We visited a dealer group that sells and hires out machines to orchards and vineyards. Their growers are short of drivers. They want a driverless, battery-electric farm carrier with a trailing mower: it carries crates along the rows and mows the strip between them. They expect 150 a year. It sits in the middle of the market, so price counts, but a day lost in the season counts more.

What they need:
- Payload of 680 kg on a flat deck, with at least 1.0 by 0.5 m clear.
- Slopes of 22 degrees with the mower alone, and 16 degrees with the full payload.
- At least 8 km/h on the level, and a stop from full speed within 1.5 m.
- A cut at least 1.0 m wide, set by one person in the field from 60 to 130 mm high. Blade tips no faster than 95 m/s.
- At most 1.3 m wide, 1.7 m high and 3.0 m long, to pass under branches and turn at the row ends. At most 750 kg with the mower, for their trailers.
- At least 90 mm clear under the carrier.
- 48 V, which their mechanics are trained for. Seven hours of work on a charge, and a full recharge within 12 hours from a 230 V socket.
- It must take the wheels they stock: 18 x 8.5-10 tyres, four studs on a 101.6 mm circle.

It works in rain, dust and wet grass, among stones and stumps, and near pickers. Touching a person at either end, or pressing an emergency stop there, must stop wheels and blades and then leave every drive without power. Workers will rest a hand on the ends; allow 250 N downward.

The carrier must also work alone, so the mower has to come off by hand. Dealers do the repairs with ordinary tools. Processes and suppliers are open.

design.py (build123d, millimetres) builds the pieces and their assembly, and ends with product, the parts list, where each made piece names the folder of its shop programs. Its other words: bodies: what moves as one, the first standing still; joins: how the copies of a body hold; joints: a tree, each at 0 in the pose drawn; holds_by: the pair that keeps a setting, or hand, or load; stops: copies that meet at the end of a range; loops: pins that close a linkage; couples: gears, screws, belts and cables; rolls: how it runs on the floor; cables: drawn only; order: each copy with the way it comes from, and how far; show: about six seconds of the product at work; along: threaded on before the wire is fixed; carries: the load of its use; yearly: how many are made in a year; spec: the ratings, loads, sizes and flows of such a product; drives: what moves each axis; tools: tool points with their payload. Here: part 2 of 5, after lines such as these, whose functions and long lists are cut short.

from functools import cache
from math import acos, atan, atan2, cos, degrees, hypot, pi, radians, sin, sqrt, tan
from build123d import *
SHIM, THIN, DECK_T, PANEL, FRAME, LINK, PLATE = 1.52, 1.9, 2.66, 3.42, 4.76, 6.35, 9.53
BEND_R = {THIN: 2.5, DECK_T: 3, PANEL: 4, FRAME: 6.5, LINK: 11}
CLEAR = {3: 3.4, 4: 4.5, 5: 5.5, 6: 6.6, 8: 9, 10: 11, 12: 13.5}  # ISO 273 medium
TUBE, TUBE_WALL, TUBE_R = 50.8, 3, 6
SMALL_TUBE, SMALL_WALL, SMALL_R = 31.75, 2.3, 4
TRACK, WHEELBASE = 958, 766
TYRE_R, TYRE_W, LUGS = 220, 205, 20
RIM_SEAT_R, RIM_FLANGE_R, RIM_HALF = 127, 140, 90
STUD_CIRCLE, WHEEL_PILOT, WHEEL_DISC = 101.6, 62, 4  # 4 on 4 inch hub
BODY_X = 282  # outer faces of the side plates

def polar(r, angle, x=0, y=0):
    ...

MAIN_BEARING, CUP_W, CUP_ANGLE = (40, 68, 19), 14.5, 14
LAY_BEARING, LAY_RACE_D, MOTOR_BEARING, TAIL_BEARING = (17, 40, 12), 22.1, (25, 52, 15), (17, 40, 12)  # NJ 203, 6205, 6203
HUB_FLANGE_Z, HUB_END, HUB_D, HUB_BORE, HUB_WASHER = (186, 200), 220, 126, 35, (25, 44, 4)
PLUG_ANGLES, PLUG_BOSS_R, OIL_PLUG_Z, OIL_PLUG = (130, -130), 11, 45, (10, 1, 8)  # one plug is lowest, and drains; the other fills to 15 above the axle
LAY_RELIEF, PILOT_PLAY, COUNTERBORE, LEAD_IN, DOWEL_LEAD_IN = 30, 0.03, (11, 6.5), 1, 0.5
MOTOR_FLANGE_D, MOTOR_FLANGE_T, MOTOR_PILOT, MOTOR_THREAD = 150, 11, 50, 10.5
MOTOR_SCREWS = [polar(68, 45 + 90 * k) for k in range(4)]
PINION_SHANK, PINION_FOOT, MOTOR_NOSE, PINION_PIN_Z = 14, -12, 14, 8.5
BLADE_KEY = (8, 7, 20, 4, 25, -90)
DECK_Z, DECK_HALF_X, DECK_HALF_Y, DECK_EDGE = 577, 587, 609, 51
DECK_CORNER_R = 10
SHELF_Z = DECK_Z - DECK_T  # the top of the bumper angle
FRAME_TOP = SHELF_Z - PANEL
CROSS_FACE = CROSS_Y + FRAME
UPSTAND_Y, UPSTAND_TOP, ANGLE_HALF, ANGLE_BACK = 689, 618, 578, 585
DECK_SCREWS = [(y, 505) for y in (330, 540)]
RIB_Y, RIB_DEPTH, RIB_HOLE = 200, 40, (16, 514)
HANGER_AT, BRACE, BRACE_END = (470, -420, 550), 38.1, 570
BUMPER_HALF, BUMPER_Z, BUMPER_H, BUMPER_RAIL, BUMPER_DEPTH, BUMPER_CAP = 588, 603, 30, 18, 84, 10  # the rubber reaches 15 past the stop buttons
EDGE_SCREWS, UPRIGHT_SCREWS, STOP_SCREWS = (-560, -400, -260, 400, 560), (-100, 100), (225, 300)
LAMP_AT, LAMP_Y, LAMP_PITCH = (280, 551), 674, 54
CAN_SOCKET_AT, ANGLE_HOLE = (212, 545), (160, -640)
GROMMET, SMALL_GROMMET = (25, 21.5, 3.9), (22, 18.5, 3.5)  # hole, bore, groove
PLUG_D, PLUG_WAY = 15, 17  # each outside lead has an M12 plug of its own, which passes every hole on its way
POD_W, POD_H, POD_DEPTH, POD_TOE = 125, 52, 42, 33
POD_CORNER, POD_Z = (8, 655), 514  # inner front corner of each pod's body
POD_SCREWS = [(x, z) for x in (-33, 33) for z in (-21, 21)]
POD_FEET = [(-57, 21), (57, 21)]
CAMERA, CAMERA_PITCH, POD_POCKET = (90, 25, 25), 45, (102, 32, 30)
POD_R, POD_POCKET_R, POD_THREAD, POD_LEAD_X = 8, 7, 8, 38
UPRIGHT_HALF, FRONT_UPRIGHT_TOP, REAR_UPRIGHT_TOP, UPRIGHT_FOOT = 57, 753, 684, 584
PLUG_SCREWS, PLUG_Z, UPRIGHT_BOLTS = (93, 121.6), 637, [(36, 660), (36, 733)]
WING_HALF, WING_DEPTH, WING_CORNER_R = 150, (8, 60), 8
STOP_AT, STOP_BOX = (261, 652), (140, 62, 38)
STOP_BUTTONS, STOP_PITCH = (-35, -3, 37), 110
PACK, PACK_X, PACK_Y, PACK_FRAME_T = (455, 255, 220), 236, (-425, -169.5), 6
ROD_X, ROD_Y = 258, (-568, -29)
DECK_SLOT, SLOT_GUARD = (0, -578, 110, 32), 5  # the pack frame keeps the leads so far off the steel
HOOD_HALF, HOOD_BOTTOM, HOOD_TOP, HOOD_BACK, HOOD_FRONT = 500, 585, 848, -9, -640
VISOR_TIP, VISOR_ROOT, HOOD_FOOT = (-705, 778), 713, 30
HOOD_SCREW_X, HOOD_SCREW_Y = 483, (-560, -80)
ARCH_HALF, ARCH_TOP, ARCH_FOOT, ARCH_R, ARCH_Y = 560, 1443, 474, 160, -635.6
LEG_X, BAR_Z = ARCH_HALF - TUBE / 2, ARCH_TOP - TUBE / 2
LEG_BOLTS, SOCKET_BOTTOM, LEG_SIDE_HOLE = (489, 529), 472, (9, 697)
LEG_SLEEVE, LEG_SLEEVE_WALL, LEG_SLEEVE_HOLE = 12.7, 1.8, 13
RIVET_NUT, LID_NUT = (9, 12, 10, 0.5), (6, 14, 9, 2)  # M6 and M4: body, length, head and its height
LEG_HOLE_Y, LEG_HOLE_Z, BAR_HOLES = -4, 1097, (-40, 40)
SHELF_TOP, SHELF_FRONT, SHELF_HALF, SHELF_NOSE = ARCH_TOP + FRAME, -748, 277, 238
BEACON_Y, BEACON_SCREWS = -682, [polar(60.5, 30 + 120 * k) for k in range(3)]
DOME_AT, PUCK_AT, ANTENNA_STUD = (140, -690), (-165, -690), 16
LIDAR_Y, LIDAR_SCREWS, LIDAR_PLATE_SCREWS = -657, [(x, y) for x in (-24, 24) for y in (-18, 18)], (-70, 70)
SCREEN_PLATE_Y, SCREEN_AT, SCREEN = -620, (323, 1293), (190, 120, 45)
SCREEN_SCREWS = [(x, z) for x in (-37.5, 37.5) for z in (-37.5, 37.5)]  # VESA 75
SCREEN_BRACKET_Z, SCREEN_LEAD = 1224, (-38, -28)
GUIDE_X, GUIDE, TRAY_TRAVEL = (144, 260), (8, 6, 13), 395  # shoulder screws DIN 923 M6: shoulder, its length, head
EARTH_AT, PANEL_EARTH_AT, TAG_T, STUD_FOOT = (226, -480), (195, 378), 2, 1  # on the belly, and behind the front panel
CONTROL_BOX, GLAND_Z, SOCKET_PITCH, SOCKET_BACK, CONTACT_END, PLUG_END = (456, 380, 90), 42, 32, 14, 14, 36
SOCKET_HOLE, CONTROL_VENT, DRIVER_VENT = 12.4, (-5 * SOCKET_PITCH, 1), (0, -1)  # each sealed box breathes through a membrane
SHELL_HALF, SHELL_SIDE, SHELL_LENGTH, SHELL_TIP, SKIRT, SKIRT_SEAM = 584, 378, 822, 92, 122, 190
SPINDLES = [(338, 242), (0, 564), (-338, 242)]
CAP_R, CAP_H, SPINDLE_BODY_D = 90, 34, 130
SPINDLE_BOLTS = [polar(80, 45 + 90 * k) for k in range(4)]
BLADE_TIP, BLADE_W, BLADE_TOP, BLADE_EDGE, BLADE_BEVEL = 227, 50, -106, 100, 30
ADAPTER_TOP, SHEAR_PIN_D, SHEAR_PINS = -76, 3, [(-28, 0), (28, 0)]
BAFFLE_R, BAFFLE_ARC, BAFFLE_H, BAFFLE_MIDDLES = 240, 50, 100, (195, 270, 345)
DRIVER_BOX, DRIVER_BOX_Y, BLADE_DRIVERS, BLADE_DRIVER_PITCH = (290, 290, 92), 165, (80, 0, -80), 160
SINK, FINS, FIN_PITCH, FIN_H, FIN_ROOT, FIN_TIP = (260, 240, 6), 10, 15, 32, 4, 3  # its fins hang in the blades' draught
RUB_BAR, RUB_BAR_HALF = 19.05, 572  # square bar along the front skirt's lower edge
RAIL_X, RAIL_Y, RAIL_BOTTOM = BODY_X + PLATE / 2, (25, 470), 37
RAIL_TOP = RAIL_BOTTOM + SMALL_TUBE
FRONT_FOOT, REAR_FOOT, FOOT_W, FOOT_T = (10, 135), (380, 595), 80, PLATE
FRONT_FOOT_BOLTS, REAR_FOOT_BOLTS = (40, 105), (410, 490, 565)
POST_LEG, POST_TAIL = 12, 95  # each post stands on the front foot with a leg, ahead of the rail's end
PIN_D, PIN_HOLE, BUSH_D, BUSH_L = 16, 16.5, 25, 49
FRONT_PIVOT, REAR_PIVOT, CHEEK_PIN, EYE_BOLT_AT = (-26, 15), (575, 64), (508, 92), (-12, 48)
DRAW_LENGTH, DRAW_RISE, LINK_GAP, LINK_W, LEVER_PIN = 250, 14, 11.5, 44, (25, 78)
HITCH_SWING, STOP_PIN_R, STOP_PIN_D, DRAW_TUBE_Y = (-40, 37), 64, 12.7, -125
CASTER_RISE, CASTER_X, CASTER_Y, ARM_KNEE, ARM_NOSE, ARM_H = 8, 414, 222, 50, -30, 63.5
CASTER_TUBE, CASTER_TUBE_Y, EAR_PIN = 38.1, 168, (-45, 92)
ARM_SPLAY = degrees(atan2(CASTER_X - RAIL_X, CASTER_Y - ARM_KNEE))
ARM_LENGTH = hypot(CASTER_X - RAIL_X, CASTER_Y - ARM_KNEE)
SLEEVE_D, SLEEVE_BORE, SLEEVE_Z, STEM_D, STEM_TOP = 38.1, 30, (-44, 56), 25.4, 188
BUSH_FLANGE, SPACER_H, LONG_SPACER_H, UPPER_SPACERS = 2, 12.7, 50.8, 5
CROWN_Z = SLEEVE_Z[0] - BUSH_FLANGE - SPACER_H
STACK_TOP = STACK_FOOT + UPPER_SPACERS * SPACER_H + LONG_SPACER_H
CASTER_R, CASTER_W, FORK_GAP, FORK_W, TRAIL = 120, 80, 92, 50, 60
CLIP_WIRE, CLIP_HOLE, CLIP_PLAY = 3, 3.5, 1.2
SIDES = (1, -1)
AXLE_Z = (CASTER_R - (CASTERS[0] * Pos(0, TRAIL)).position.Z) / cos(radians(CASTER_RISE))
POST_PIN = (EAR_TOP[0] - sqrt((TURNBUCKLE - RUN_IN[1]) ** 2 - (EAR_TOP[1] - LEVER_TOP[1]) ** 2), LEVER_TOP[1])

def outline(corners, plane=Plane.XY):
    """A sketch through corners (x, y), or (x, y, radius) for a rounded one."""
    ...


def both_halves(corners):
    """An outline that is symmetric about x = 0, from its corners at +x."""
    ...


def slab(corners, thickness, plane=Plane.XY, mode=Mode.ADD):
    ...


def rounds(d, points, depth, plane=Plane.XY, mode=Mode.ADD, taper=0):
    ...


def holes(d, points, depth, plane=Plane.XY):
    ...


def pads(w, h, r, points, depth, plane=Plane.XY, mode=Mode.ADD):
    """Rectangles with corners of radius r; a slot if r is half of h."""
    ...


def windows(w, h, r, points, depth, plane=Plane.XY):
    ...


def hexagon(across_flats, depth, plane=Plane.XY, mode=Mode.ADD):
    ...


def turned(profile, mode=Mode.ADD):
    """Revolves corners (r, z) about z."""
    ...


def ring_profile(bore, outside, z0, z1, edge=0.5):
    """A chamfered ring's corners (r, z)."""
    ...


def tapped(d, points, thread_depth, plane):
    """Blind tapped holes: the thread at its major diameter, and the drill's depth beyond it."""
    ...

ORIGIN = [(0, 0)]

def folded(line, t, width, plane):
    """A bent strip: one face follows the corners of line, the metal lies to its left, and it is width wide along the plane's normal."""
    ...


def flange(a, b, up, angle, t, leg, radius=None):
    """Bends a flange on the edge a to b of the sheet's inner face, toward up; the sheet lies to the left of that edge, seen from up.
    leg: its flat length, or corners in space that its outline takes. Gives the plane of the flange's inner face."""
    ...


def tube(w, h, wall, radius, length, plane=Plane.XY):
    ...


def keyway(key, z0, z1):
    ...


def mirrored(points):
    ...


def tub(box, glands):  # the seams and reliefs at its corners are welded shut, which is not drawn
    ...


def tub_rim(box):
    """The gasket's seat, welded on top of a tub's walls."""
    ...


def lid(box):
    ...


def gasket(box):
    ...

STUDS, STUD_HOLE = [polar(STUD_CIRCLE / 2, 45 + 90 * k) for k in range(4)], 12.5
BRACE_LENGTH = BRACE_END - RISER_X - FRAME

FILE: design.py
@cache
def make_corner_brace():  # it takes the twist of an arch leg from the cross plate to the riser
    with BuildPart() as part:
        tube(BRACE, BRACE, SMALL_WALL, SMALL_R, BRACE_LENGTH, Plane.YZ.offset(-BRACE_LENGTH / 2))
    return part.part


@cache
def make_bumper_angle():
    with BuildPart() as part:
        folded([(-UPSTAND_Y, UPSTAND_TOP), (-UPSTAND_Y, FRAME_TOP), (-ANGLE_BACK, FRAME_TOP)], PANEL, 2 * ANGLE_HALF, Plane.YZ.offset(-ANGLE_HALF))
        top = Plane.XY.offset(FRAME_TOP)
        windows(TUBE + 2 * SHIM + 1, TUBE + 2 * SHIM, 4, mirrored([(LEG_X, ARCH_Y)]), PANEL, top)
        holes(GROMMET[0], mirrored([ANGLE_HOLE]), PANEL, top)
        slab(both_halves([(DECK_SLOT[2] / 2 + SLOT_GUARD, 1 - ANGLE_BACK), (DECK_SLOT[2] / 2 + SLOT_GUARD, -ANGLE_BACK - 15, 6)]), PANEL, top, Mode.SUBTRACT)
        holes(CLEAR[5], [(x, BUMPER_Z) for x in EDGE_SCREWS + UPRIGHT_SCREWS + STOP_SCREWS], -PANEL, Plane.XZ.offset(UPSTAND_Y))
        holes(PLUG_WAY, [(0, BUMPER_Z)], -PANEL, Plane.XZ.offset(UPSTAND_Y))
    return part.part


SOCKET_HALF = TUBE / 2 + SHIM + PANEL  # a shim on each side of the leg takes up the play


@cache
def make_corner_socket():
    back = -CROSS_FACE - ARCH_Y
    with BuildPart() as part:
        folded([(-SOCKET_HALF, back), (-SOCKET_HALF, -SOCKET_HALF), (SOCKET_HALF, -SOCKET_HALF), (SOCKET_HALF, back)], PANEL, FRAME_TOP - SOCKET_BOTTOM, Plane.XY.offset(SOCKET_BOTTOM))
        holes(18, [(0, 552)], -PANEL, Plane.XZ.offset(SOCKET_HALF))
        holes(CLEAR[8], [(0, z) for z in LEG_BOLTS], 2 * SOCKET_HALF, Plane.YZ.offset(-SOCKET_HALF))
    return part.part


@cache
def make_lamp_bracket():
    with BuildPart() as part:
        folded([(-22, 525), (PANEL, 525), (PANEL, FRAME_TOP)], PANEL, 104, Plane.YZ.offset(-52))
        holes(CLEAR[4], mirrored([(LAMP_PITCH / 2, LAMP_AT[1])]), -PANEL, Plane.XZ)
        holes(PLUG_WAY, [(0, LAMP_AT[1])], -PANEL, Plane.XZ)
    return part.part


# The two pods are toed in, so that their cameras look across each other
PODS = [Pos(side * POD_CORNER[0], -POD_CORNER[1], POD_Z + POD_H / 2) * Rot(0, 0, -side * POD_TOE) * Pos(side * POD_W / 2) for side in SIDES]


@cache
def make_camera_plate():
    top = Plane.XY.offset(POD_Z)
    with BuildPart() as part:
        corners = [tuple((PODS[0] * Pos(x, y)).position)[:2] for x, y in ((-POD_W / 2, -14), (POD_W / 2 + 6, -14), (POD_W / 2 + 6, POD_DEPTH + 4))]
        slab([(0, corners[0][1], 10), *both_halves([(*corners[1], 8), (*corners[2], 20), (95, -CROSS_FACE)])], -PANEL, top)
        holes(CLEAR[4], [tuple((pod * Pos(p)).position)[:2] for pod in PODS for p in POD_FEET], -PANEL, top)
    return part.part


@cache
def make_camera_pod():
    with BuildPart() as part:
        pads(POD_W, POD_H, POD_R, ORIGIN, -POD_DEPTH, Plane.XZ)
        windows(POD_POCKET[0], POD_POCKET[1], POD_POCKET_R, ORIGIN, -POD_POCKET[2], Plane.XZ)
        tapped(4, POD_SCREWS, -POD_THREAD, Plane.XZ)
        tapped(4, POD_FEET, POD_THREAD, Plane.XY.offset(-POD_H / 2))
        holes(CLEAR[3], mirrored([(CAMERA_PITCH / 2, 0)]), -POD_DEPTH, Plane.XZ)
        holes(PLUG_WAY, [(POD_LEAD_X, 0)], -POD_DEPTH, Plane.XZ)
    return part.part


LENSES = (-33, -18, 14, 29)


@cache
def make_pod_face():
    with BuildPart() as part:
        pads(POD_W, POD_H - 1, POD_R, ORIGIN, PANEL, Plane.XZ)
        windows(33, 17, 8.5, [(sum(LENSES[:2]) / 2, 0), (sum(LENSES[2:]) / 2, 0)], PANEL, Plane.XZ)
        holes(CLEAR[4], POD_SCREWS, PANEL, Plane.XZ)
    return part.part


UPRIGHT_Y = PANEL - UPSTAND_Y  # the face that lies on the bumper angle


@cache
def make_front_upright():
    neck = FRONT_UPRIGHT_TOP - PANEL - BEND_R[PANEL]
    with BuildPart() as part:
        slab(both_halves([(145, UPRIGHT_FOOT, 5), (145, 658, 5), (UPRIGHT_HALF, 658, 4), (UPRIGHT_HALF, neck)]), -PANEL, Plane.XZ)
        flange((UPRIGHT_HALF, 0, neck), (-UPRIGHT_HALF, 0, neck), (0, -1, 0), 90, PANEL, 14)
        holes(CLEAR[5], [(x, BUMPER_Z) for x in UPRIGHT_SCREWS] + mirrored([(x, PLUG_Z) for x in PLUG_SCREWS]), -PANEL, Plane.XZ)
        holes(CLEAR[5], mirrored(UPRIGHT_BOLTS), -PANEL, Plane.XZ)
        holes(PLUG_WAY, [(0, BUMPER_Z)], -PANEL, Plane.XZ)
    return part.part


@cache
def make_rear_upright():
    neck, under = REAR_UPRIGHT_TOP - PANEL - BEND_R[PANEL], REAR_UPRIGHT_TOP - PANEL
    with BuildPart() as part:
        slab(both_halves([(115, UPRIGHT_FOOT, 5), (115, UPSTAND_TOP, 5), (UPRIGHT_HALF, UPSTAND_TOP, 4), (UPRIGHT_HALF, neck)]), -PANEL, Plane.XZ)
        flange((UPRIGHT_HALF, 0, neck), (-UPRIGHT_HALF, 0, neck), (0, -1, 0), 90, PANEL, WING_DEPTH[0] - BEND_R[PANEL])
        pads(2 * WING_HALF, WING_DEPTH[1] - WING_DEPTH[0], WING_CORNER_R, [(0, -sum(WING_DEPTH) / 2)], PANEL, Plane.XY.offset(under))
        holes(CLEAR[5], [(x, BUMPER_Z) for x in UPRIGHT_SCREWS] + mirrored([(8, 632), (8, 661)]), -PANEL, Plane.XZ)
        holes(PLUG_WAY, [(0, BUMPER_Z)], -PANEL, Plane.XZ)
    return part.part


@cache
def make_stop_bracket():
    x, z = STOP_AT
    with BuildPart() as part:
        top = z + STOP_BOX[1] / 2 + 2
        pads(STOP_BOX[0] + 4, top - UPRIGHT_FOOT, 6, [(x, (top + UPRIGHT_FOOT) / 2)], -PANEL, Plane.XZ)
        holes(CLEAR[5], [(s, BUMPER_Z) for s in STOP_SCREWS] + [(x + side * STOP_PITCH / 2, z + 18) for side in SIDES], -PANEL, Plane.XZ)
    return part.part


# ---- Deck and battery hood
HOOD_SCREWS, TIE_RODS = mirrored([(HOOD_SCREW_X, y) for y in HOOD_SCREW_Y]), mirrored([(ROD_X, y) for y in ROD_Y])


@cache
def make_deck_pan():
    under, low = Plane.XY.offset(SHELF_Z), DECK_Z - DECK_EDGE
    with BuildPart() as part:
        folded([(DECK_HALF_X, low), (DECK_HALF_X, DECK_Z), (-DECK_HALF_X, DECK_Z), (-DECK_HALF_X, low)], DECK_T, 2 * DECK_HALF_Y, Plane.XZ.offset(-DECK_HALF_Y))
        fillet(part.edges().filter_by(Axis.X).group_by(Axis.Z)[0], DECK_CORNER_R)
        windows(*[size + 2 * SLOT_GUARD for size in DECK_SLOT[2:]], 8, [DECK_SLOT[:2]], DECK_T, under)
        holes(CLEAR[6], HOOD_SCREWS, DECK_T, under)
        holes(8.7, TIE_RODS, DECK_T, under)  # clinch nuts M6
    return part.part


@cache
def make_deck_rail():
    with BuildPart() as part:
        slab(both_halves([(270, 520, 10), (300, 488, 10), (ANGLE_BACK - 10, 488, 10), (ANGLE_BACK - 10, SHELF_Z)]), FRAME, Plane.YZ)
        holes(CLEAR[8], mirrored(DECK_SCREWS), FRAME, Plane.YZ)
    return part.part


@cache
def make_deck_rib():
    half, low = BODY_X - FRAME, RIB_HOLE[1] - 20
    with BuildPart() as part:
        slab(both_halves([(35, low, 10), (60, SHELF_Z - RIB_DEPTH, 15), (half, SHELF_Z - RIB_DEPTH), (half, SHELF_Z)]), PANEL, Plane.XZ)
        holes(GROMMET[0], mirrored([RIB_HOLE]), PANEL, Plane.XZ)
    return part.part


@cache
def make_cable_hanger():  # it keeps the arch's leads off the tyre
    z = HANGER_AT[2]
    with BuildPart() as part:
        slab(both_halves([(22, z - 22, 12), (45, SHELF_Z - 8), (45, SHELF_Z)]), PANEL, Plane.XZ)
        holes(GROMMET[0], [(0, z)], PANEL, Plane.XZ)
    return part.part


@cache
def make_pack_frame():
    middle, length = sum(PACK_Y) / 2, PACK_Y[1] - PACK_Y[0] + PACK[1]
    with BuildPart() as part:
        pads(2 * PACK_X + PACK[0] + 17, ROD_Y[1] - ROD_Y[0] + 24, 10, [(0, sum(ROD_Y) / 2)], PACK_FRAME_T)
        pads(DECK_SLOT[2] + 20, DECK_SLOT[3] + 20, 8, [DECK_SLOT[:2]], PACK_FRAME_T)
        windows(PACK[0] + 1.2, length + 1.2, 9, mirrored([(PACK_X, middle)]), PACK_FRAME_T)
        windows(DECK_SLOT[2], DECK_SLOT[3], 8, [DECK_SLOT[:2]], PACK_FRAME_T)
        holes(CLEAR[6], TIE_RODS, PACK_FRAME_T)
    return part.part


@cache
def make_pack_strap():
    with BuildPart() as part:
        folded([(-27, 40), (-27, 0), (27, 0), (27, 40)], DECK_T, ROD_Y[1] - ROD_Y[0] + 22, Plane.XZ.offset(-ROD_Y[1] - 11))
        holes(CLEAR[6], [(0, y) for y in ROD_Y], DECK_T)
    return part.part


@cache
def make_hood():
    half = HOOD_HALF - THIN
    with BuildPart() as part:
        folded([(HOOD_BACK, HOOD_BOTTOM + 5), (HOOD_BACK, HOOD_TOP), (HOOD_FRONT, HOOD_TOP), VISOR_TIP], THIN, 2 * half, Plane.YZ.offset(-half))
        slope = (Vector(0, HOOD_FRONT, HOOD_TOP) - Vector(0, *VISOR_TIP)).normalized()
        windows(120, 20, 3, ORIGIN, -THIN, Plane((0, *VISOR_TIP), (1, 0, 0), Vector(1, 0, 0).cross(slope)))
    return part.part


def hood_side(side):
    """The hood's side at side * HOOD_HALF, with x = 0 on its inner face."""
    knee, outward = HOOD_BOTTOM + THIN + BEND_R[THIN], side * THIN
    slab([(HOOD_BACK, knee), (HOOD_BACK, HOOD_TOP, BEND_R[THIN] + THIN), (HOOD_FRONT, HOOD_TOP, 4), (*VISOR_TIP, 2), (HOOD_FRONT, VISOR_ROOT, 5), (HOOD_FRONT, knee)], outward, Plane.YZ)
    ends = [(0, HOOD_BACK, knee), (0, HOOD_FRONT, knee)][::side]
    flange(*ends, (-side, 0, 0), 90, THIN, HOOD_FOOT - THIN - BEND_R[THIN])
    holes(8.7, [(side * (HOOD_SCREW_X - HOOD_HALF + THIN), y) for y in HOOD_SCREW_Y], THIN, Plane.XY.offset(HOOD_BOTTOM))  # clinch nuts M6


@cache
def make_hood_side_left():
    with BuildPart() as part:
        hood_side(1)
    return part.part


@cache
def make_hood_side_right():
    with BuildPart() as part:
        add(make_hood_side_left())
        mirror(about=Plane.YZ, mode=Mode.REPLACE)
    return part.part


# ---- Arch; y = 0 is the middle of its tube
@cache
def make_arch():
    with BuildPart() as part:
        with BuildLine(Plane.XZ) as centre:
            FilletPolyline((-LEG_X, ARCH_FOOT), (-LEG_X, BAR_Z), (LEG_X, BAR_Z), (LEG_X, ARCH_FOOT), radius=ARCH_R)
        with BuildSketch(Plane((-LEG_X, 0, ARCH_FOOT))):
            RectangleRounded(TUBE, TUBE, TUBE_R)
            RectangleRounded(TUBE - 2 * TUBE_WALL, TUBE - 2 * TUBE_WALL, TUBE_R - TUBE_WALL, mode=Mode.SUBTRACT)
        sweep(path=centre.wire())
        holes(LEG_SLEEVE_HOLE, [(0, z) for z in LEG_BOLTS], 2 * ARCH_HALF, Plane.YZ.offset(-ARCH_HALF))
        holes(GROMMET[0], [(x, BAR_Z) for x in BAR_HOLES], TUBE, Plane.XZ)
        holes(SMALL_GROMMET[0], [(LEG_HOLE_Y, LEG_HOLE_Z)], -TUBE, Plane.YZ.offset(LEG_X))
        holes(LEG_SIDE_HOLE[0], [(0, LEG_SIDE_HOLE[1])], 2 * LEG_X, Plane.YZ.offset(-LEG_X))
        holes(RIVET_NUT[0], [(x, 0) for x in LIDAR_PLATE_SCREWS], -TUBE, Plane.XY.offset(BAR_Z))
    return part.part


@cache
def make_leg_sleeve():  # it keeps the bolts from crushing the leg; its welds are dressed flush
    with BuildPart() as part:
        rounds(LEG_SLEEVE, ORIGIN, TUBE, Plane.XY.offset(-TUBE / 2))
        holes(LEG_SLEEVE - 2 * LEG_SLEEVE_WALL, ORIGIN, TUBE, Plane.XY.offset(-TUBE / 2))
    return part.part


@cache
def make_sensor_shelf():
    with BuildPart() as part:
        slab(both_halves([(SHELF_NOSE, SHELF_FRONT, 5), (SHELF_HALF, ARCH_Y - TUBE / 2, 10), (SHELF_HALF, ARCH_Y + 22, 5)]), FRAME)
        holes(ANTENNA_STUD + 0.5, [DOME_AT, PUCK_AT, (0, BEACON_Y)], FRAME)
        holes(4, [(x, BEACON_Y + y) for x, y in BEACON_SCREWS], FRAME)
    return part.part


@cache
def make_valance():
    top, bottom, back = ARCH_TOP - 0.1, ARCH_TOP - TUBE + 2, ARCH_Y - TUBE / 2 - 1
    high, low, heel = Vector(SHELF_NOSE - 5, SHELF_FRONT + 5, top), Vector(203, -720, bottom), Vector(SHELF_HALF - 7, back, top)
    toe = low + (heel - high) * ((back - low.Y) / (back - high.Y))
    inward, cheek = Vector(1, 0, 0).cross(low - high).normalized(), (heel - high).cross(low - high).normalized()
    angle = inward.get_angle(cheek)
    setback = (high - low).normalized().cross(inward) * (BEND_R[THIN] * tan(radians(angle / 2)))
    a, b = (p + setback + (other - p).normalized() * 2 for p, other in ((high, low), (low, high)))
    face = Plane((0, high.Y, top), (1, 0, 0), inward)
    across = lambda p: Vector(-p.X, p.Y, p.Z)
    with BuildPart() as part:
        slab([tuple(face.to_local_coords(p))[:2] for p in (a, b, across(b), across(a))], -THIN, face)
        flange(a, b, inward, angle, THIN, [toe, heel])
        flange(across(b), across(a), inward, angle, THIN, [across(heel), across(toe)])
    return part.part


@cache
def make_screen_plate():
    x, z = SCREEN_AT
    inner_x, inner_z = ARCH_HALF - TUBE, ARCH_TOP - TUBE
    with BuildPart() as part:
        slab([(207, inner_z), (207, 1170, 20), (362, 1170, 20), (398, 1070, 20), (inner_x, 1070), (inner_x, inner_z, ARCH_R - TUBE / 2)], -PANEL, Plane.XZ)
        holes(CLEAR[4], [(x + a, z + b) for a, b in SCREEN_SCREWS] + [(437, 1285)], -PANEL, Plane.XZ)
        windows(12, 12, 2, [(x + a, 1186) for a in (-70, 0, 25)] + [(488, 1125)], -PANEL, Plane.XZ)  # for cable ties
        windows(4, 14, 1.5, [(488 + a, b) for a in (-6, 6) for b in (1164, 1227)], -PANEL, Plane.XZ)
    return part.part


@cache
def make_screen_bracket():
    middle = SCREEN_AT[1] - SCREEN_BRACKET_Z
    with BuildPart() as part:
        folded([(-SCREEN[2] - 5, -THIN), (0, -THIN), (0, middle + 50)], THIN, 130, Plane.YZ.offset(-65))
        holes(CLEAR[4], [(x, middle + z) for x, z in SCREEN_SCREWS], THIN, Plane.XZ)
        holes(SMALL_GROMMET[0], [SCREEN_LEAD], -THIN)
    return part.part


@cache
def make_lidar_plate():
    with BuildPart() as part:
        pads(176, 88, 12, ORIGIN, -FRAME)
        holes(CLEAR[6], [(x, ARCH_Y - LIDAR_Y) for x in LIDAR_PLATE_SCREWS], -FRAME)
        with Locations(*LIDAR_SCREWS):
            CounterSinkHole(CLEAR[3] / 2, 6.8 / 2, counter_sink_angle=90)
    return part.part


# ---- Mower shell
SHELL = [(SHELL_HALF, 0), (SHELL_HALF, SHELL_SIDE), (SHELL_TIP, SHELL_LENGTH)]
FOOT_BOLTS = mirrored([(RAIL_X, y) for y in FRONT_FOOT_BOLTS + REAR_FOOT_BOLTS])
BLADE_DRIVER_SCREWS = [(x, side * BLADE_DRIVER_PITCH / 2) for x in BLADE_DRIVERS for side in SIDES]
SINK_THREADS, SHELL_THREADS = ([p for p in BLADE_DRIVER_SCREWS if bool(p[0]) == outer] for outer in (False, True))
FIN_X = [(k - (FINS - 1) / 2) * FIN_PITCH for k in range(FINS)]

@cache
def make_shell_top():
    with BuildPart() as part:
        with BuildSketch():
            add(outline(both_halves([(*c, BEND_R[FRAME] + FRAME) for c in SHELL])))
            offset(amount=-FRAME / 2)  # the outside corner weld fills the step to the skirt
        extrude(amount=-FRAME)
        holes(SPINDLE_BODY_D + 1, SPINDLES, -FRAME)
        holes(CLEAR[8], [(x + a, y + b) for x, y in SPINDLES for a, b in SPINDLE_BOLTS] + FOOT_BOLTS, -FRAME)
        holes(5, [(x, DRIVER_BOX_Y + y) for x, y in SHELL_THREADS], -FRAME)
        windows(2 * FIN_X[-1] + FIN_ROOT + 2, SINK[1] + 3, 1.5, [(0, DRIVER_BOX_Y)], -FRAME)
    return part.part


@cache
def make_front_skirt():
    with BuildPart() as part:
        folded([(-SHELL_HALF, SKIRT_SEAM), (-SHELL_HALF, 0), (SHELL_HALF, 0), (SHELL_HALF, SKIRT_SEAM)], FRAME, SKIRT - FRAME, Plane.XY.offset(-SKIRT))
    return part.part


@cache
def make_rub_bar():  # it keeps a stump from pushing the front skirt into the blades
    with BuildPart() as part:
        pads(RUB_BAR, RUB_BAR, 0, ORIGIN, 2 * RUB_BAR_HALF, Plane.YZ.offset(-RUB_BAR_HALF))
    return part.part


@cache
def make_rear_skirt():
    with BuildPart() as part:
        folded(both_halves([(SHELL_HALF, SKIRT_SEAM), *SHELL[1:]]), FRAME, SKIRT - FRAME, Plane.XY.offset(-SKIRT))
    return part.part


@cache
def make_baffle():
    with BuildPart() as part:
        section = [(BAFFLE_R, -FRAME), (BAFFLE_R + PANEL, -FRAME), (BAFFLE_R + PANEL, -FRAME - BAFFLE_H), (BAFFLE_R, -FRAME - BAFFLE_H)]
        revolve(outline(section, Plane.XZ), Axis.Z, BAFFLE_ARC)
    return part.part


BLADE_LAND, WING_R, WING_ANGLE, WING_LEG = 0.5, 15, 30, 22


@cache
def make_blade():  # it cuts a circle of 457, clockwise seen from above
    with BuildPart() as part:
        pads(2 * BLADE_TIP, BLADE_W, 0, ORIGIN, -FRAME)
        for side in SIDES:
            inner, outer, edge = side * (BLADE_TIP - BLADE_EDGE), side * (BLADE_TIP - 8), side * BLADE_W / 2
            flange((outer, edge, 0), (inner, edge, 0), (0, 0, 1), WING_ANGLE, FRAME, WING_LEG, WING_R)
            windows(6, 14, 2.5, [(inner - side * 3, edge)], -FRAME)
            rise = FRAME - BLADE_LAND
            bevel = [(-edge, -rise), (side * rise / tan(radians(BLADE_BEVEL)) - edge, 0), (-edge, 0)]
            slab(bevel, side * BLADE_EDGE, Plane.YZ.offset(inner), Mode.SUBTRACT)
        holes(10.3, ORIGIN, -FRAME)
        holes(CLEAR[SHEAR_PIN_D], SHEAR_PINS, -FRAME)
    return part.part


ADAPTER_R = BLADE_KEY[4] / 2 + 0.015
BLADE_ADAPTER = [
    (ADAPTER_R + 0.8, BLADE_TOP), (37, BLADE_TOP), (37.5, BLADE_TOP + 0.5), (37.5, BLADE_TOP + 9.5), (37, BLADE_TOP + 10), (22, BLADE_TOP + 10), (22, ADAPTER_TOP - 1), (21, ADAPTER_TOP),
    (ADAPTER_R + 0.8, ADAPTER_TOP), (ADAPTER_R, ADAPTER_TOP - 0.8), (ADAPTER_R, BLADE_TOP + 0.8),
]


@cache
def make_blade_adapter():
    with BuildPart() as part:
        turned(BLADE_ADAPTER)
        keyway(BLADE_KEY, BLADE_TOP, ADAPTER_TOP)
        holes(SHEAR_PIN_D, SHEAR_PINS, 10, Plane.XY.offset(BLADE_TOP))
    return part.part


FEED_GLANDS, MOTOR_GLANDS = (-80, 66, 104), (62, 0, -62)
SINK_SECTION = [(-SINK[0] / 2, 0), *[c for x in FIN_X for c in ((x - FIN_ROOT / 2, 0), (x - FIN_TIP / 2, -FIN_H), (x + FIN_TIP / 2, -FIN_H), (x + FIN_ROOT / 2, 0))],
                (SINK[0] / 2, 0), (SINK[0] / 2, SINK[2]), (-SINK[0] / 2, SINK[2])]


@cache
def make_heat_sink():  # drivers, box floor and heat sink lie on each other with thermal paste
    with BuildPart() as part:
        slab(SINK_SECTION, SINK[1], Plane.XZ.offset(-SINK[1] / 2))
        holes(5, SINK_THREADS, SINK[2])
        holes(CLEAR[5], SHELL_THREADS, SINK[2])
    return part.part


@cache
def make_driver_box():
    with BuildPart() as part:
        tub(DRIVER_BOX, [(x, -1, 20.5) for x in FEED_GLANDS] + [(x, 1, 25.5) for x in MOTOR_GLANDS] + [(*DRIVER_VENT, SOCKET_HOLE)])
        holes(CLEAR[5], BLADE_DRIVER_SCREWS, THIN)
    return part.part


@cache
def make_driver_rim():
    with BuildPart() as part:
        tub_rim(DRIVER_BOX)
    return part.part


@cache
def make_driver_lid():
    with BuildPart() as part:
        lid(DRIVER_BOX)
    return part.part


@cache
def make_driver_gasket():
    with BuildPart() as part:
        gasket(DRIVER_BOX)
    return part.part


# ---- Rails
@cache
def make_rail():
    with BuildPart() as part:
        tube(TUBE, SMALL_TUBE, SMALL_WALL, SMALL_R, RAIL_Y[0] - RAIL_Y[1], Plane.XZ)
    return part.part


@cache
def make_front_cheek():
    with BuildPart() as part:
        slab([(FRONT_FOOT[1] - 8, FOOT_T), (140, 40, 10), (140, RAIL_TOP), (-46, RAIL_TOP, 15), (-52, -10, 20), (-14, -10, 8), (-3, FOOT_T, 4)], LINK, Plane.YZ)
        holes(PIN_HOLE, [FRONT_PIVOT], LINK, Plane.YZ)
        holes(CLEAR[10], [EYE_BOLT_AT], LINK, Plane.YZ)
    return part.part


@cache
def make_rear_cheek():
    with BuildPart() as part:
        slab([(REAR_FOOT[0] + 8, FOOT_T), (412, RAIL_TOP, 10), (485, 114, 10), (612, 108, 10), (612, 28, 10), (REAR_FOOT[1] - 8, FOOT_T)], LINK, Plane.YZ)
        holes(PIN_HOLE, [REAR_PIVOT, CHEEK_PIN], LINK, Plane.YZ)
    return part.part


def foot(span, bolts):
    pads(FOOT_W, span[1] - span[0], 6, [(0, sum(span) / 2)], FOOT_T)
    holes(8, [(0, y) for y in bolts], FOOT_T)


@cache
def make_front_foot():
    with BuildPart() as part:
        foot(FRONT_FOOT, FRONT_FOOT_BOLTS)
    return part.part


@cache
def make_rear_foot():
    with BuildPart() as part:
        foot(REAR_FOOT, REAR_FOOT_BOLTS)
    return part.part


@cache
def make_post():
    y, z = POST_PIN
    heel, toe = RAIL_Y[0], RAIL_Y[0] - POST_LEG
    with BuildPart() as part:
        slab([(POST_TAIL, RAIL_TOP), (y + 20, z + 20, 12), (y - 20, z + 20, 15), (y - 20, z - 20, 15), (toe, RAIL_TOP - POST_LEG, 8), (toe, FOOT_T), (heel, FOOT_T), (heel, RAIL_TOP)],
             LINK, Plane.YZ)
        holes(PIN_HOLE, [POST_PIN], LINK, Plane.YZ)
    return part.part


# ---- Draw frame; its origin is the pivot on the shell
LINK_OUT = LINK_GAP / 2 + LINK


def link_holes():
    holes(PIN_HOLE, [(-DRAW_LENGTH, 0)], LINK, Plane.YZ)
    holes(STOP_PIN_D + 0.2, [(STOP_PIN_R - DRAW_LENGTH, 0)], LINK, Plane.YZ)
    holes(BUSH_D + 0.2, ORIGIN, LINK, Plane.YZ)


@cache
def make_draw_link():
    with BuildPart() as part:
        pads(DRAW_LENGTH + LINK_W, LINK_W, LINK_W / 2, [(-DRAW_LENGTH / 2, 0)], LINK, Plane.YZ)
        link_holes()
    return part.part


@cache
def make_draw_lever():
    y, z = LEVER_PIN
    half, nose = LINK_W / 2, -DRAW_LENGTH - LINK_W / 2
    with BuildPart() as part:
        slab([(nose, -half, 21), (half - 4, -half, 21), (y + 22, z + 18, 16), (y - 16, z + 18, 14), (-36, half, 25), (nose, half, 21)], LINK, Plane.YZ)
        link_holes()
        holes(PIN_HOLE, [LEVER_PIN], LINK, Plane.YZ)
    return part.part


DRAW_TUBE_HALF = RAIL_X - LINK_OUT


@cache
def make_draw_tube():
    with BuildPart() as part:
        tube(SMALL_TUBE, SMALL_TUBE, SMALL_WALL, SMALL_R, 2 * DRAW_TUBE_HALF, Plane.YZ.offset(-DRAW_TUBE_HALF))
        holes(5, ORIGIN, -SMALL_TUBE)  # vent
    return part.part


PIVOT_BUSH = ring_profile(16.3, BUSH_D, -BUSH_L / 2, BUSH_L / 2, 0.8)
STOP_PIN_HALF = LINK_OUT + 5
STOP_PIN = [(0, -STOP_PIN_HALF), (STOP_PIN_D / 2 - 1, -STOP_PIN_HALF), (STOP_PIN_D / 2, 1 - STOP_PIN_HALF), (STOP_PIN_D / 2, STOP_PIN_HALF - 1), (STOP_PIN_D / 2 - 1, STOP_PIN_HALF), (0, STOP_PIN_HALF)]
EYE_W = 30.5
EYE_SPACER = ring_profile(16.5, BUSH_D, 0, 9.5)
SLEEVE = ring_profile(SLEEVE_BORE, SLEEVE_D, *SLEEVE_Z)
STEM_FOOT = CROWN_Z - LINK - 6
STEM = [(0, STEM_FOOT), (STEM_D / 2 - 1, STEM_FOOT), (STEM_D / 2, STEM_FOOT + 1), (STEM_D / 2, STEM_TOP - 2), (STEM_D / 2 - 2, STEM_TOP), (0, STEM_TOP)]
STEM_CLIP_Z = STACK_TOP + CLIP_WIRE / 2 + CLIP_PLAY / 2
SPACER, LONG_SPACER = (ring_profile(25.8, 34.5, 0, height) for height in (SPACER_H, LONG_SPACER_H))


@cache
def make_pivot_bush():
    with BuildPart() as part:
        turned(PIVOT_BUSH)
    return part.part


@cache
def make_stop_pin():
    with BuildPart() as part:
        turned(STOP_PIN)
    return part.part


@cache
def make_eye_spacer():
    with BuildPart() as part:
        turned(EYE_SPACER)
    return part.part


# ---- Caster frame; its origin is the pivot on the shell
def mitre(y, angle, keep):
    """Cuts a tube that lies along y by an upright plane through (0, y)."""
    split(bisect_by=Plane((0, y, 0), z_dir=(sin(radians(angle)), cos(radians(angle)), 0)), keep=keep)


@cache
def make_arm_stub():
    with BuildPart() as part:
        tube(SMALL_TUBE, ARM_H, SMALL_WALL, SMALL_R, ARM_NOSE - ARM_KNEE - 20, Plane.XZ.offset(-ARM_NOSE))
        mitre(ARM_KNEE, ARM_SPLAY / 2, Keep.BOTTOM)
        holes(BUSH_D, ORIGIN, SMALL_TUBE, Plane.YZ.offset(-SMALL_TUBE / 2))
    return part.part


ARM_END, COPE_D = ARM_LENGTH - 11, SLEEVE_D + 0.1


@cache
def make_caster_arm():
    with BuildPart() as part:
        tube(SMALL_TUBE, ARM_H, SMALL_WALL, SMALL_R, -ARM_END - 20, Plane.XZ.offset(20))
        mitre(0, -ARM_SPLAY / 2, Keep.TOP)
        holes(COPE_D, [(0, ARM_LENGTH)], ARM_H, Plane.XY.offset(-ARM_H / 2))  # coped to the sleeve
    return part.part


CASTER_TUBE_HALF = RAIL_X + (CASTER_TUBE_Y - ARM_KNEE) * tan(radians(ARM_SPLAY)) - SMALL_TUBE / 2 / cos(radians(ARM_SPLAY))


@cache
def make_caster_tube():
    reach = CASTER_TUBE_HALF + CASTER_TUBE
    with BuildPart() as part:
        tube(CASTER_TUBE, CASTER_TUBE, SMALL_WALL, SMALL_R, -2 * reach, Plane.XZ.offset(reach))
        mitre(CASTER_TUBE_HALF, ARM_SPLAY, Keep.BOTTOM)
        mitre(-CASTER_TUBE_HALF, -ARM_SPLAY, Keep.TOP)
        holes(5, ORIGIN, -CASTER_TUBE)  # vent
    return part.part


@cache
def make_ear():
    y, z = EAR_PIN
    with BuildPart() as part:
        slab([(ARM_NOSE + 4, 20), (38, 20), (38, ARM_H / 2 + 4, 6), (y + 10, z + 22, 16), (y - 24, z + 14, 16), (y - 18, z - 22, 12)], LINK, Plane.YZ)
        holes(PIN_HOLE, [EAR_PIN], LINK, Plane.YZ)
    return part.part


NIPPLE_Z = 12


@cache
def make_sleeve():
    with BuildPart() as part:
        turned(SLEEVE)
        holes(6, [(0, NIPPLE_Z)], SLEEVE_D, Plane.YZ)
    return part.part


@cache
def make_stem():
    with BuildPart() as part:
        turned(STEM)
        holes(CLIP_HOLE, [(0, STEM_CLIP_Z)], 2 * STEM_D, Plane.YZ.offset(-STEM_D))
    return part.part


@cache
def make_spacer():
    with BuildPart() as part:
        turned(SPACER)
    return part.part


@cache
def make_long_spacer():
    with BuildPart() as part:
        turned(LONG_SPACER)
    return part.part


@cache
def make_fork_left():  # the fork is deeper than the brake's punch allows, and is welded from two halves
    half, side, low = FORK_W / 2, FORK_GAP / 2 + LINK, AXLE_Z - FORK_W / 2
    with BuildPart() as part:
        folded([(side, low), (side, CROWN_Z), (0, CROWN_Z)], LINK, -TRAIL - FORK_W - 10, Plane.XZ.offset(half))
        leg = [(-half, CROWN_Z), (-half, CROWN_Z - 48, 30), (TRAIL - 16, low, 20), (TRAIL + 38, low, 22), (half, CROWN_Z - 42, 30), (half, CROWN_Z)]
        slab(leg, side, Plane.YZ, Mode.INTERSECT)
        holes(STEM_D + 0.1, ORIGIN, -LINK, Plane.XY.offset(CROWN_Z))
        holes(12.5, [(TRAIL, AXLE_Z)], side, Plane.YZ)
    return part.part


@cache
def make_fork_right():
    with BuildPart() as part:
        add(make_fork_left())
        mirror(about=Plane.YZ, mode=Mode.REPLACE)
    return part.part


# ---- Standard parts
FLATS = {4: 7, 5: 8, 6: 10, 8: 13, 10: 16, 12: 18, 24: 36}
HEX_HEAD = {6: 4, 8: 5.3, 10: 6.4, 12: 7.5}
CAP_HEAD = {3: 5.5, 4: 7, 5: 8.5, 6: 10}
BUTTON_HEAD = {3: 5.7, 4: 7.6, 5: 9.5, 6: 10.5, 8: 14}
NUT_HEIGHT = {4: (3.2, 5), 5: (4.7, 6.2), 6: (5.2, 7), 8: (6.8, 9.2), 10: (8.4, 11.4), 12: (10.8, 14.4), 24: (21.5, 28.7)}
CLINCH = {6: (11, 4, 8.7)}


def shank(d, length):
    return [(0, -length), (0.4 * d, -length), (d / 2, 0.1 * d - length), (d / 2, 0)]


@cache
def hex_bolt(d, length):
    with BuildPart() as part:
        turned([*shank(d, length), (0, 0)])
        hexagon(FLATS[d], HEX_HEAD[d])
    return part.part


@cache
def cap_screw(d, length):
    with BuildPart() as part:
        turned([*shank(d, length), (CAP_HEAD[d] / 2, 0), (CAP_HEAD[d] / 2, d), (0, d)])
        hexagon(0.8 * d, -d / 2, Plane.XY.offset(d), Mode.SUBTRACT)
    return part.part


@cache
def button_screw(d, length):
    r, h = BUTTON_HEAD[d] / 2, 0.55 * d
    with BuildPart() as part:
        turned([*shank(d, length), (r, 0), (r, 0.15 * h), (0.8 * r, 0.65 * h), (0.45 * r, h), (0, h)])
        hexagon(0.62 * d, -0.3 * d, Plane.XY.offset(h), Mode.SUBTRACT)
    return part.part


@cache
def countersunk_screw(d, length):
    with BuildPart() as part:
        turned([*shank(d, length)[:3], (d / 2, -0.62 * d), (1.12 * d, 0), (0, 0)])
        hexagon(0.65 * d, -0.4 * d, mode=Mode.SUBTRACT)
    return part.part


@cache
def nut(d, locking=True):
    with BuildPart() as part:
        hexagon(FLATS[d], NUT_HEIGHT[d][0])
        if locking:
            rounds(0.9 * FLATS[d], ORIGIN, NUT_HEIGHT[d][1])
        holes(d, ORIGIN, NUT_HEIGHT[d][1])
    return part.part


@cache
def clinch_nut(d):
    body, height, collar = CLINCH[d]
    with BuildPart() as part:
        turned([(d / 2, -0.9), (collar / 2, -0.9), (collar / 2, 0), (body / 2, 0), (body / 2, height), (d / 2, height)])
    return part.part


@cache
def rivet_nut(d, sizes, end=0):  # as set, less its bulge behind the wall
    body, length, head, height = sizes
    with BuildPart() as part:
        turned([(0, height), (head / 2, height), (head / 2, 0), (body / 2, 0), (body / 2, -length), (0, -length)])
        holes(d, ORIGIN, end - length - height, Plane.XY.offset(height))
    return part.part


@cache
def o_ring(bore, cord):
    with BuildPart() as part:
        Torus((bore + cord) / 2, cord / 2)
    return part.part


@cache
def ring(inside, outside, height):
    with BuildPart() as part:
        rounds(outside, ORIGIN, height)
        holes(inside, ORIGIN, height)
    return part.part


@cache
def rod(d, length):
    """From z = 0 to length, which may be negative."""
    with BuildPart() as part:
        rounds(d, ORIGIN, length)
        chamfer(part.edges().filter_by(GeomType.CIRCLE), 0.1 * d)
    return part.part


def race(bearing):
    return bearing[0] + 0.32 * (bearing[1] - bearing[0])


@cache
def bearing_ring(inside, outside, width):
    with BuildPart() as part:
        turned(ring_profile(inside, outside, 0, width, 0.6))
    return part.part


def inner_ring(bearing):
    return bearing_ring(bearing[0], race(bearing), bearing[2])


def outer_ring(bearing):
    return bearing_ring(race(bearing) + 0.5, bearing[1], bearing[2])


def cup_race(z, less=0):
    """A point on the raceway of a tapered roller bearing, whose cone's back face is z = 0."""
    return (28.5 - less + (MAIN_BEARING[2] - z) * tan(radians(CUP_ANGLE)), z)


@cache
def bearing_cone():  # with its rollers and cage as one body
    bore, width = MAIN_BEARING[0] / 2, MAIN_BEARING[2]
    with BuildPart() as part:
        turned([(bore + 1, 0), (27, 0), (27, 3), cup_race(width - CUP_W, 0.1), cup_race(width - 2, 0.1), (24, width - 2), (24, width), (bore + 0.6, width), (bore, width - 0.6), (bore, 1)])
    return part.part


@cache
def bearing_cup():
    outside, width = MAIN_BEARING[1] / 2, MAIN_BEARING[2]
    with BuildPart() as part:
        turned([cup_race(width - CUP_W), (outside - 0.4, width - CUP_W), (outside, width - CUP_W + 0.4), (outside, width - 1), (outside - 1, width), cup_race(width)])
    return part.part


@cache
def roller_inner():
    """The inner ring of a cylindrical roller bearing, with its flange at z = 0."""
    bore, race_r, width = LAY_BEARING[0] / 2, LAY_RACE_D / 2, LAY_BEARING[2]
    with BuildPart() as part:
        turned([(bore + 0.6, 0), (12.5, 0), (12.5, 2.4), (race_r, 2.4), (race_r, width - 1.5), (race_r - 0.5, width), (bore + 0.6, width), (bore, width - 0.6), (bore, 0.6)])
    return part.part


@cache
def roller_outer():  # with its rollers and cage as one body
    outside, race_r, width = LAY_BEARING[1] / 2, LAY_RACE_D / 2 + 0.025, LAY_BEARING[2]
    with BuildPart() as part:
        turned([(16, 0), (outside - 0.6, 0), (outside, 0.6), (outside, width - 0.6), (outside - 0.6, width), (16, width), (16, width - 2.5), (race_r, width - 2.5), (race_r, 2.5), (16, 2.5)])
    return part.part


@cache
def key(sizes):
    with BuildPart() as part:
        pads(sizes[2], sizes[0], sizes[0] / 2, ORIGIN, sizes[1])
    return part.part


def clip_depth(grip):
    return grip + CLIP_WIRE / 2 + CLIP_PLAY


@cache
def clevis_pin(grip, length):
    end = -length
    with BuildPart() as part:
        turned([(0, end), (PIN_D / 2 - 2, end), (PIN_D / 2, end + 2), (PIN_D / 2, 0), (12.5, 0), (12.5, 3.5), (11.5, 4.5), (0, 4.5)])
        holes(CLIP_HOLE, [(0, -clip_depth(grip))], 2 * PIN_D, Plane.YZ.offset(-PIN_D))
    return part.part


@cache
def hitch_pin():
    with BuildPart() as part:
        add(clevis_pin(2 * LINK_OUT, 35))
        rounds(14, ORIGIN, 12)
        with Locations(Plane.XZ * Pos(0, 30)):
            Torus(21, 3)  # ring handle
    return part.part


E_CLIP = (12, 23, 1.3)  # DIN 6799: groove, outside, thickness


@cache
def grooved_pin(grip):
    near, far, end, groove = -grip - 0.38, -grip - 0.43 - E_CLIP[2], -50, E_CLIP[0] / 2
    with BuildPart() as part:
        turned([(0, end), (PIN_D / 2 - 1, end), (PIN_D / 2, end + 1), (PIN_D / 2, far), (groove, far), (groove, near), (PIN_D / 2, near), (PIN_D / 2, 0),
                (12.5, 0), (12.5, 3.5), (11.5, 4.5), (0, 4.5)])
    return part.part


@cache
def e_clip():
    with BuildPart() as part:
        add(ring(*E_CLIP))
        windows(E_CLIP[1], 10.2, 0, [(E_CLIP[1] / 2, 0)], E_CLIP[2])
    return part.part


@cache
def r_clip(shaft):
    """Its straight leg lies along x in the pin's cross hole; the other springs round the pin."""
    hug = shaft / 2 + CLIP_WIRE / 2
    with BuildPart() as part:
        with BuildLine() as wire:
            Line((-hug - 12, 0), (hug + 22, 0))
            eye = ThreePointArc((hug + 22, 0), polar(7, 0, hug + 22, 7), polar(7, 110, hug + 22, 7))
            hump = polar(hug, 55)
            TangentArc(Spline(eye @ 1, hump, tangents=(eye % 1, polar(1, 145))) @ 1, polar(hug, 135), tangent=polar(1, 145))
        with BuildSketch(Plane.YZ.offset(-hug - 12)):
            Circle(CLIP_WIRE / 2)
        sweep(path=wire.wire())
    return part.part


@cache
def eye_bolt():
    with BuildPart() as part:
        turned([*shank(10, 17), (11, 0), (9, 9), (0, 9)])
        with Locations(Plane.XZ * Pos(0, 25)):
            Torus(19, 5)
    return part.part


@cache
def nipple(d):
    """A grease nipple or a breather, by its thread."""
    with BuildPart() as part:
        turned([*shank(d, 4 if d < 8 else 7), (0.4 * d, 6), (0.55 * d, 7.5), (0.3 * d, 9.5), (0, 9.5)])
        hexagon(d + 2, 4)
    return part.part


@cache
def oil_plug():
    d, _, length = OIL_PLUG
    with BuildPart() as part:
        turned([*shank(d, length), (0, 0)])
        hexagon(d / 2, -length / 2, mode=Mode.SUBTRACT)
    return part.part


@cache
def gland(d, bore):  # the seal that grips the lead is not drawn
    with BuildPart() as part:
        turned([(0, -9), (d / 2, -9), (d / 2, 0), (d / 2 + 1.5, 0), (d / 2 + 1.5, d, 3), (0, d)])
        hexagon(d + 4, 4)
        holes(bore, ORIGIN, d + 9, Plane.XY.offset(-9))
    return part.part


@cache
def box_vent():  # its membrane and the O-ring under its head are not drawn
    with BuildPart() as part:
        turned([*shank(12, 10), (8, 0), (8, 7, 1.5), (0, 7)])
        hexagon(17, 3)
    return part.part


@cache
def panel_socket():  # its contacts are drawn as one pin, and the O-ring under its flange is left out
    with BuildPart() as part:
        turned([*shank(12, SOCKET_BACK), (6, 12), (4.2, 12), (4.2, 5), (1.5, 5), (1.5, CONTACT_END), (0, CONTACT_END)])
        hexagon(17, 3)
        pads(1.4, 1.4, 0, [(3.8, 0)], 12)  # key
    return part.part


@cache
def lead_plug():
    """It stands on its socket, with the socket's origin; its lead runs down its bore to the contacts."""
    with BuildPart() as part:
        turned([(6, 4), (PLUG_D / 2, 4), (PLUG_D / 2, 17), (6.5, 17), (6.5, 28), (6, PLUG_END), (5.1, PLUG_END), (5.1, CONTACT_END),
                (1.55, CONTACT_END), (1.55, 5), (4.1, 5), (4.1, 12.2), (6, 12.2)])
        windows(1.8, 1.7, 0, [(3.8, 0)], 7.2, Plane.XY.offset(5))  # keyway
    return part.part


@cache
def shoulder_screw():
    """Its shoulder stands on z = 0."""
    shoulder, length, head = GUIDE
    with BuildPart() as part:
        turned([*shank(6, 9), (shoulder / 2, 0), (shoulder / 2, length), (head / 2, length), (head / 2, length + 3, 1), (0, length + 3)])
        windows(head, 1.6, 0, ORIGIN, 2, Plane.XY.offset(length + 1.5))
    return part.part


@cache
def weld_stud():
    with BuildPart() as part:
        turned([(0, 0), (3.25, 0), (3.25, STUD_FOOT), (2.5, STUD_FOOT), (2.5, 11.5), (2, 12), (0, 12)])
    return part.part


@cache
def snap_bush(hole, bore, groove):
    """Its flange lies on z = 0, and its barb catches behind the sheet."""
    with BuildPart() as part:
        turned([(bore / 2, 1.6, 0.6), (hole / 2 + 2, 1.6, 0.8), (hole / 2 + 2, 0), (hole / 2 - 0.15, 0), (hole / 2 - 0.15, -groove), (hole / 2 + 0.6, -groove),
                (hole / 2 - 0.6, -groove - 3), (bore / 2, -groove - 3)])
    return part.part


@cache
def lock_nut(d):
    with BuildPart() as part:
        hexagon(d + 6, 5)
        holes(d, ORIGIN, 5)
    return part.part


@cache
def flanged_bush():
    with BuildPart() as part:
        turned([(12.8, 0), (12.8, -25), (SLEEVE_BORE / 2 - 0.5, -25), (SLEEVE_BORE / 2 + 0.035, -24), (SLEEVE_BORE / 2 + 0.035, 0), (17.5, 0), (17.5, BUSH_FLANGE), (12.8, BUSH_FLANGE)])
    return part.part


# ---- Wheels; z is the axle
def symmetric(corners):
    """A profile that is the same both sides of z = 0, from its corners at +z."""
    return [*corners, *[(c[0], -c[1], *c[2:]) for c in reversed(corners)]]


@cache
def tyre():
    half = TYRE_W / 2
    bar = [(36, -12), (46, 2), (-12, 72), (-24, 110), (-44, 110), (-30, 62)]
    with BuildPart() as part:
        lugs = [Plane((0, 0, 0), polar(1, turn + 90), polar(1, turn)).offset(160) * outline([(y, side * z) for y, z in bar][::side])
                for side in SIDES for turn in [360 / LUGS * (k + side / 4) for k in range(LUGS)]]
        extrude([lug.face() for lug in lugs], amount=80)
        turned(symmetric([(182, half - 12), (186, half - 2), (TYRE_R - 9, half - 10, 22), (TYRE_R, 35, 200)]), Mode.INTERSECT)
        turned(symmetric([(RIM_SEAT_R, RIM_HALF), (RIM_FLANGE_R + 1, RIM_HALF), (170, half + 3, 25), (TYRE_R - 19, half - 14, 24), (TYRE_R - 12, 30, 150)]))
        turned(symmetric([(RIM_SEAT_R - 1, RIM_HALF - 12), (RIM_FLANGE_R, RIM_HALF - 12), (170, half - 8, 15), (TYRE_R - 28, half - 24, 15)]), Mode.SUBTRACT)
    return part.part


DISC_Z = BODY_X + HUB_FLANGE_Z[1] - TRACK / 2


@cache
def rim():
    seat, well, t = RIM_SEAT_R, 110, 2.5
    with BuildPart() as part:
        lip = [(RIM_FLANGE_R, RIM_HALF), (RIM_FLANGE_R, RIM_HALF + 6), (RIM_FLANGE_R - t, RIM_HALF + 6), (RIM_FLANGE_R - t - 2, RIM_HALF + t), (seat - t, RIM_HALF + t, 5)]
        outside, inside = [(well, 26), (seat, 44), (seat, RIM_HALF)], [(seat - t, 45, 6), (well - t, 27, 6)]
        half = [*outside, *lip, *inside]
        turned([*half, *[(c[0], -c[1], *c[2:]) for c in reversed(half)]])
        turned([(WHEEL_PILOT / 2 + 0.15, DISC_Z), (80, DISC_Z), (well - 1, DISC_Z + 12), (well - 1, DISC_Z + 16), (79, DISC_Z + WHEEL_DISC), (WHEEL_PILOT / 2 + 0.15, DISC_Z + WHEEL_DISC)])
        holes(CLEAR[12], STUDS, WHEEL_DISC, Plane.XY.offset(DISC_Z))
    return part.part


@cache
def wheel_stud():
    """Its head bears on z = 0, and its shank points up."""
    knurl = STUD_HOLE / 2 + 0.04  # its teeth stand 0.15 proud and cut into the hub; drawn plain
    with BuildPart() as part:
        turned([(0, -4), (8, -4), (9, -3), (9, 0), (knurl, 0), (knurl, 12), (6, 13), (6, 35), (5, 36), (0, 36)])
    return part.part


@cache
def hub_cap():  # its barbed grip ring is drawn as a tight bore
    grip = HUB_WASHER[1] / 2 - 0.04
    with BuildPart() as part:
        turned([(grip, 0), (28, 0), (26, 40, 6), (0, 40), (0, 37.5), (grip, 37.5)])
    return part.part


CASTER_RIM_R, CASTER_BOLTS = 76, [polar(52, 72 * k) for k in range(5)]


@cache
def caster_tyre():
    half = CASTER_W / 2
    with BuildPart() as part:
        turned(symmetric([(CASTER_RIM_R, half - 10), (92, half + 1, 20), (CASTER_R - 3, half - 4, 14), (CASTER_R, 10, 60)]))
        for z in (-24, -12, 0, 12, 24):
            turned([(CASTER_R - 6, z - 1.2), (CASTER_R + 1, z - 1.6), (CASTER_R + 1, z + 1.6), (CASTER_R - 6, z + 1.2)], Mode.SUBTRACT)
    return part.part


@cache
def caster_rim():
    half = CASTER_W / 2
    with BuildPart() as part:
        turned(symmetric([(11.2, half), (22, half), (22, 3, 4), (CASTER_RIM_R - 6, 3, 5), (CASTER_RIM_R - 3, half - 10), (CASTER_RIM_R, half - 10)]))
        rounds(13, CASTER_BOLTS, 22, Plane.XY.offset(-11))
    return part.part


@cache
def caster_axle():
    with BuildPart() as part:
        turned(symmetric([(6.2, FORK_GAP / 2), (15, FORK_GAP / 2), (15, CASTER_W / 2 + 0.3), (11, CASTER_W / 2 + 0.3)]))
    return part.part


# ---- Wheel motor; z = 0 is its flange's face
FRONT_RACE_Z, TAIL_RACE_Z, MOTOR_TAIL, BRAKE_TAIL, ENCODER_TAIL = -22, -133, -135, -175, -195
MOTOR_SEAL, MOTOR_SPIGOT, BRAKE_R, MOTOR_GLAND_X, MOTOR_GLAND_END = (25, 40, 7), 4, 56, 42, -189


@cache
def motor_case():
    with BuildPart() as part:
        turned([(MOTOR_SEAL[1] / 2, MOTOR_SPIGOT), (MOTOR_PILOT / 2 - LEAD_IN, MOTOR_SPIGOT), (MOTOR_PILOT / 2, MOTOR_SPIGOT - LEAD_IN), (MOTOR_PILOT / 2, 0),
                (MOTOR_FLANGE_D / 2, 0), (MOTOR_FLANGE_D / 2, -MOTOR_FLANGE_T), (60, -MOTOR_FLANGE_T), (60, MOTOR_TAIL, 3),
                (16, MOTOR_TAIL), (16, TAIL_RACE_Z), (20, TAIL_RACE_Z), (20, -121), (55, -121), (55, -12), (32, -12), (32, FRONT_RACE_Z), (26, FRONT_RACE_Z), (26, -7), (21, -7), (21, -5), (15, -5),
                (15, MOTOR_SPIGOT - MOTOR_SEAL[2]), (MOTOR_SEAL[1] / 2, MOTOR_SPIGOT - MOTOR_SEAL[2])])
        holes(CLEAR[6], MOTOR_SCREWS, -MOTOR_FLANGE_T)
    return part.part


@cache
def stator(inside, outside, length):
    """A laminated stack with twelve slots."""
    with BuildPart() as part:
        add(ring(inside, outside, length))
        holes((outside - inside) / 4.5, [polar((inside + outside) / 4, 30 * k) for k in range(12)], length)
    return part.part


@cache
def motor_rotor():
    seat = PINION_SHANK / 2
    with BuildPart() as part:
        turned([(0, PINION_FOOT - 1), (seat, PINION_FOOT - 1), (seat, MOTOR_NOSE), (12.5, MOTOR_NOSE), (12.5, FRONT_RACE_Z), (15, FRONT_RACE_Z), (15, -32), (32, -32), (32, -110),
                (11, -110), (11, -121), (8.5, -121), (8.5, BRAKE_TAIL - 5), (0, BRAKE_TAIL - 5)])
        holes(4, [(0, PINION_PIN_Z)], 30, Plane.YZ.offset(-15))
    return part.part


@cache
def brake():
    with BuildPart() as part:
        turned([(44, MOTOR_TAIL), (BRAKE_R, MOTOR_TAIL), (BRAKE_R, BRAKE_TAIL, 2), (10, BRAKE_TAIL), (10, -144), (44, -144)])
        rounds(26, [(MOTOR_GLAND_X, 0)], MOTOR_GLAND_END - BRAKE_TAIL, Plane.XY.offset(BRAKE_TAIL))  # socket for power and brake
        pads(22, 16, 4, [(BRAKE_R + 6, 0)], -6, Plane.XY.offset(-150))  # latching release lever, behind the end panel
    return part.part


@cache
def encoder():
    with BuildPart() as part:
        turned([(20, BRAKE_TAIL), (28, BRAKE_TAIL), (28, ENCODER_TAIL, 3), (0, ENCODER_TAIL), (0, BRAKE_TAIL - 10), (20, BRAKE_TAIL - 10)])
    return part.part


# ---- Blade motor
SPINDLE_RACES, SPINDLE_FLOOR, SPINDLE_END, SPINDLE_GLAND_Z = (-68, 10), -72, BLADE_TOP + 3, 17
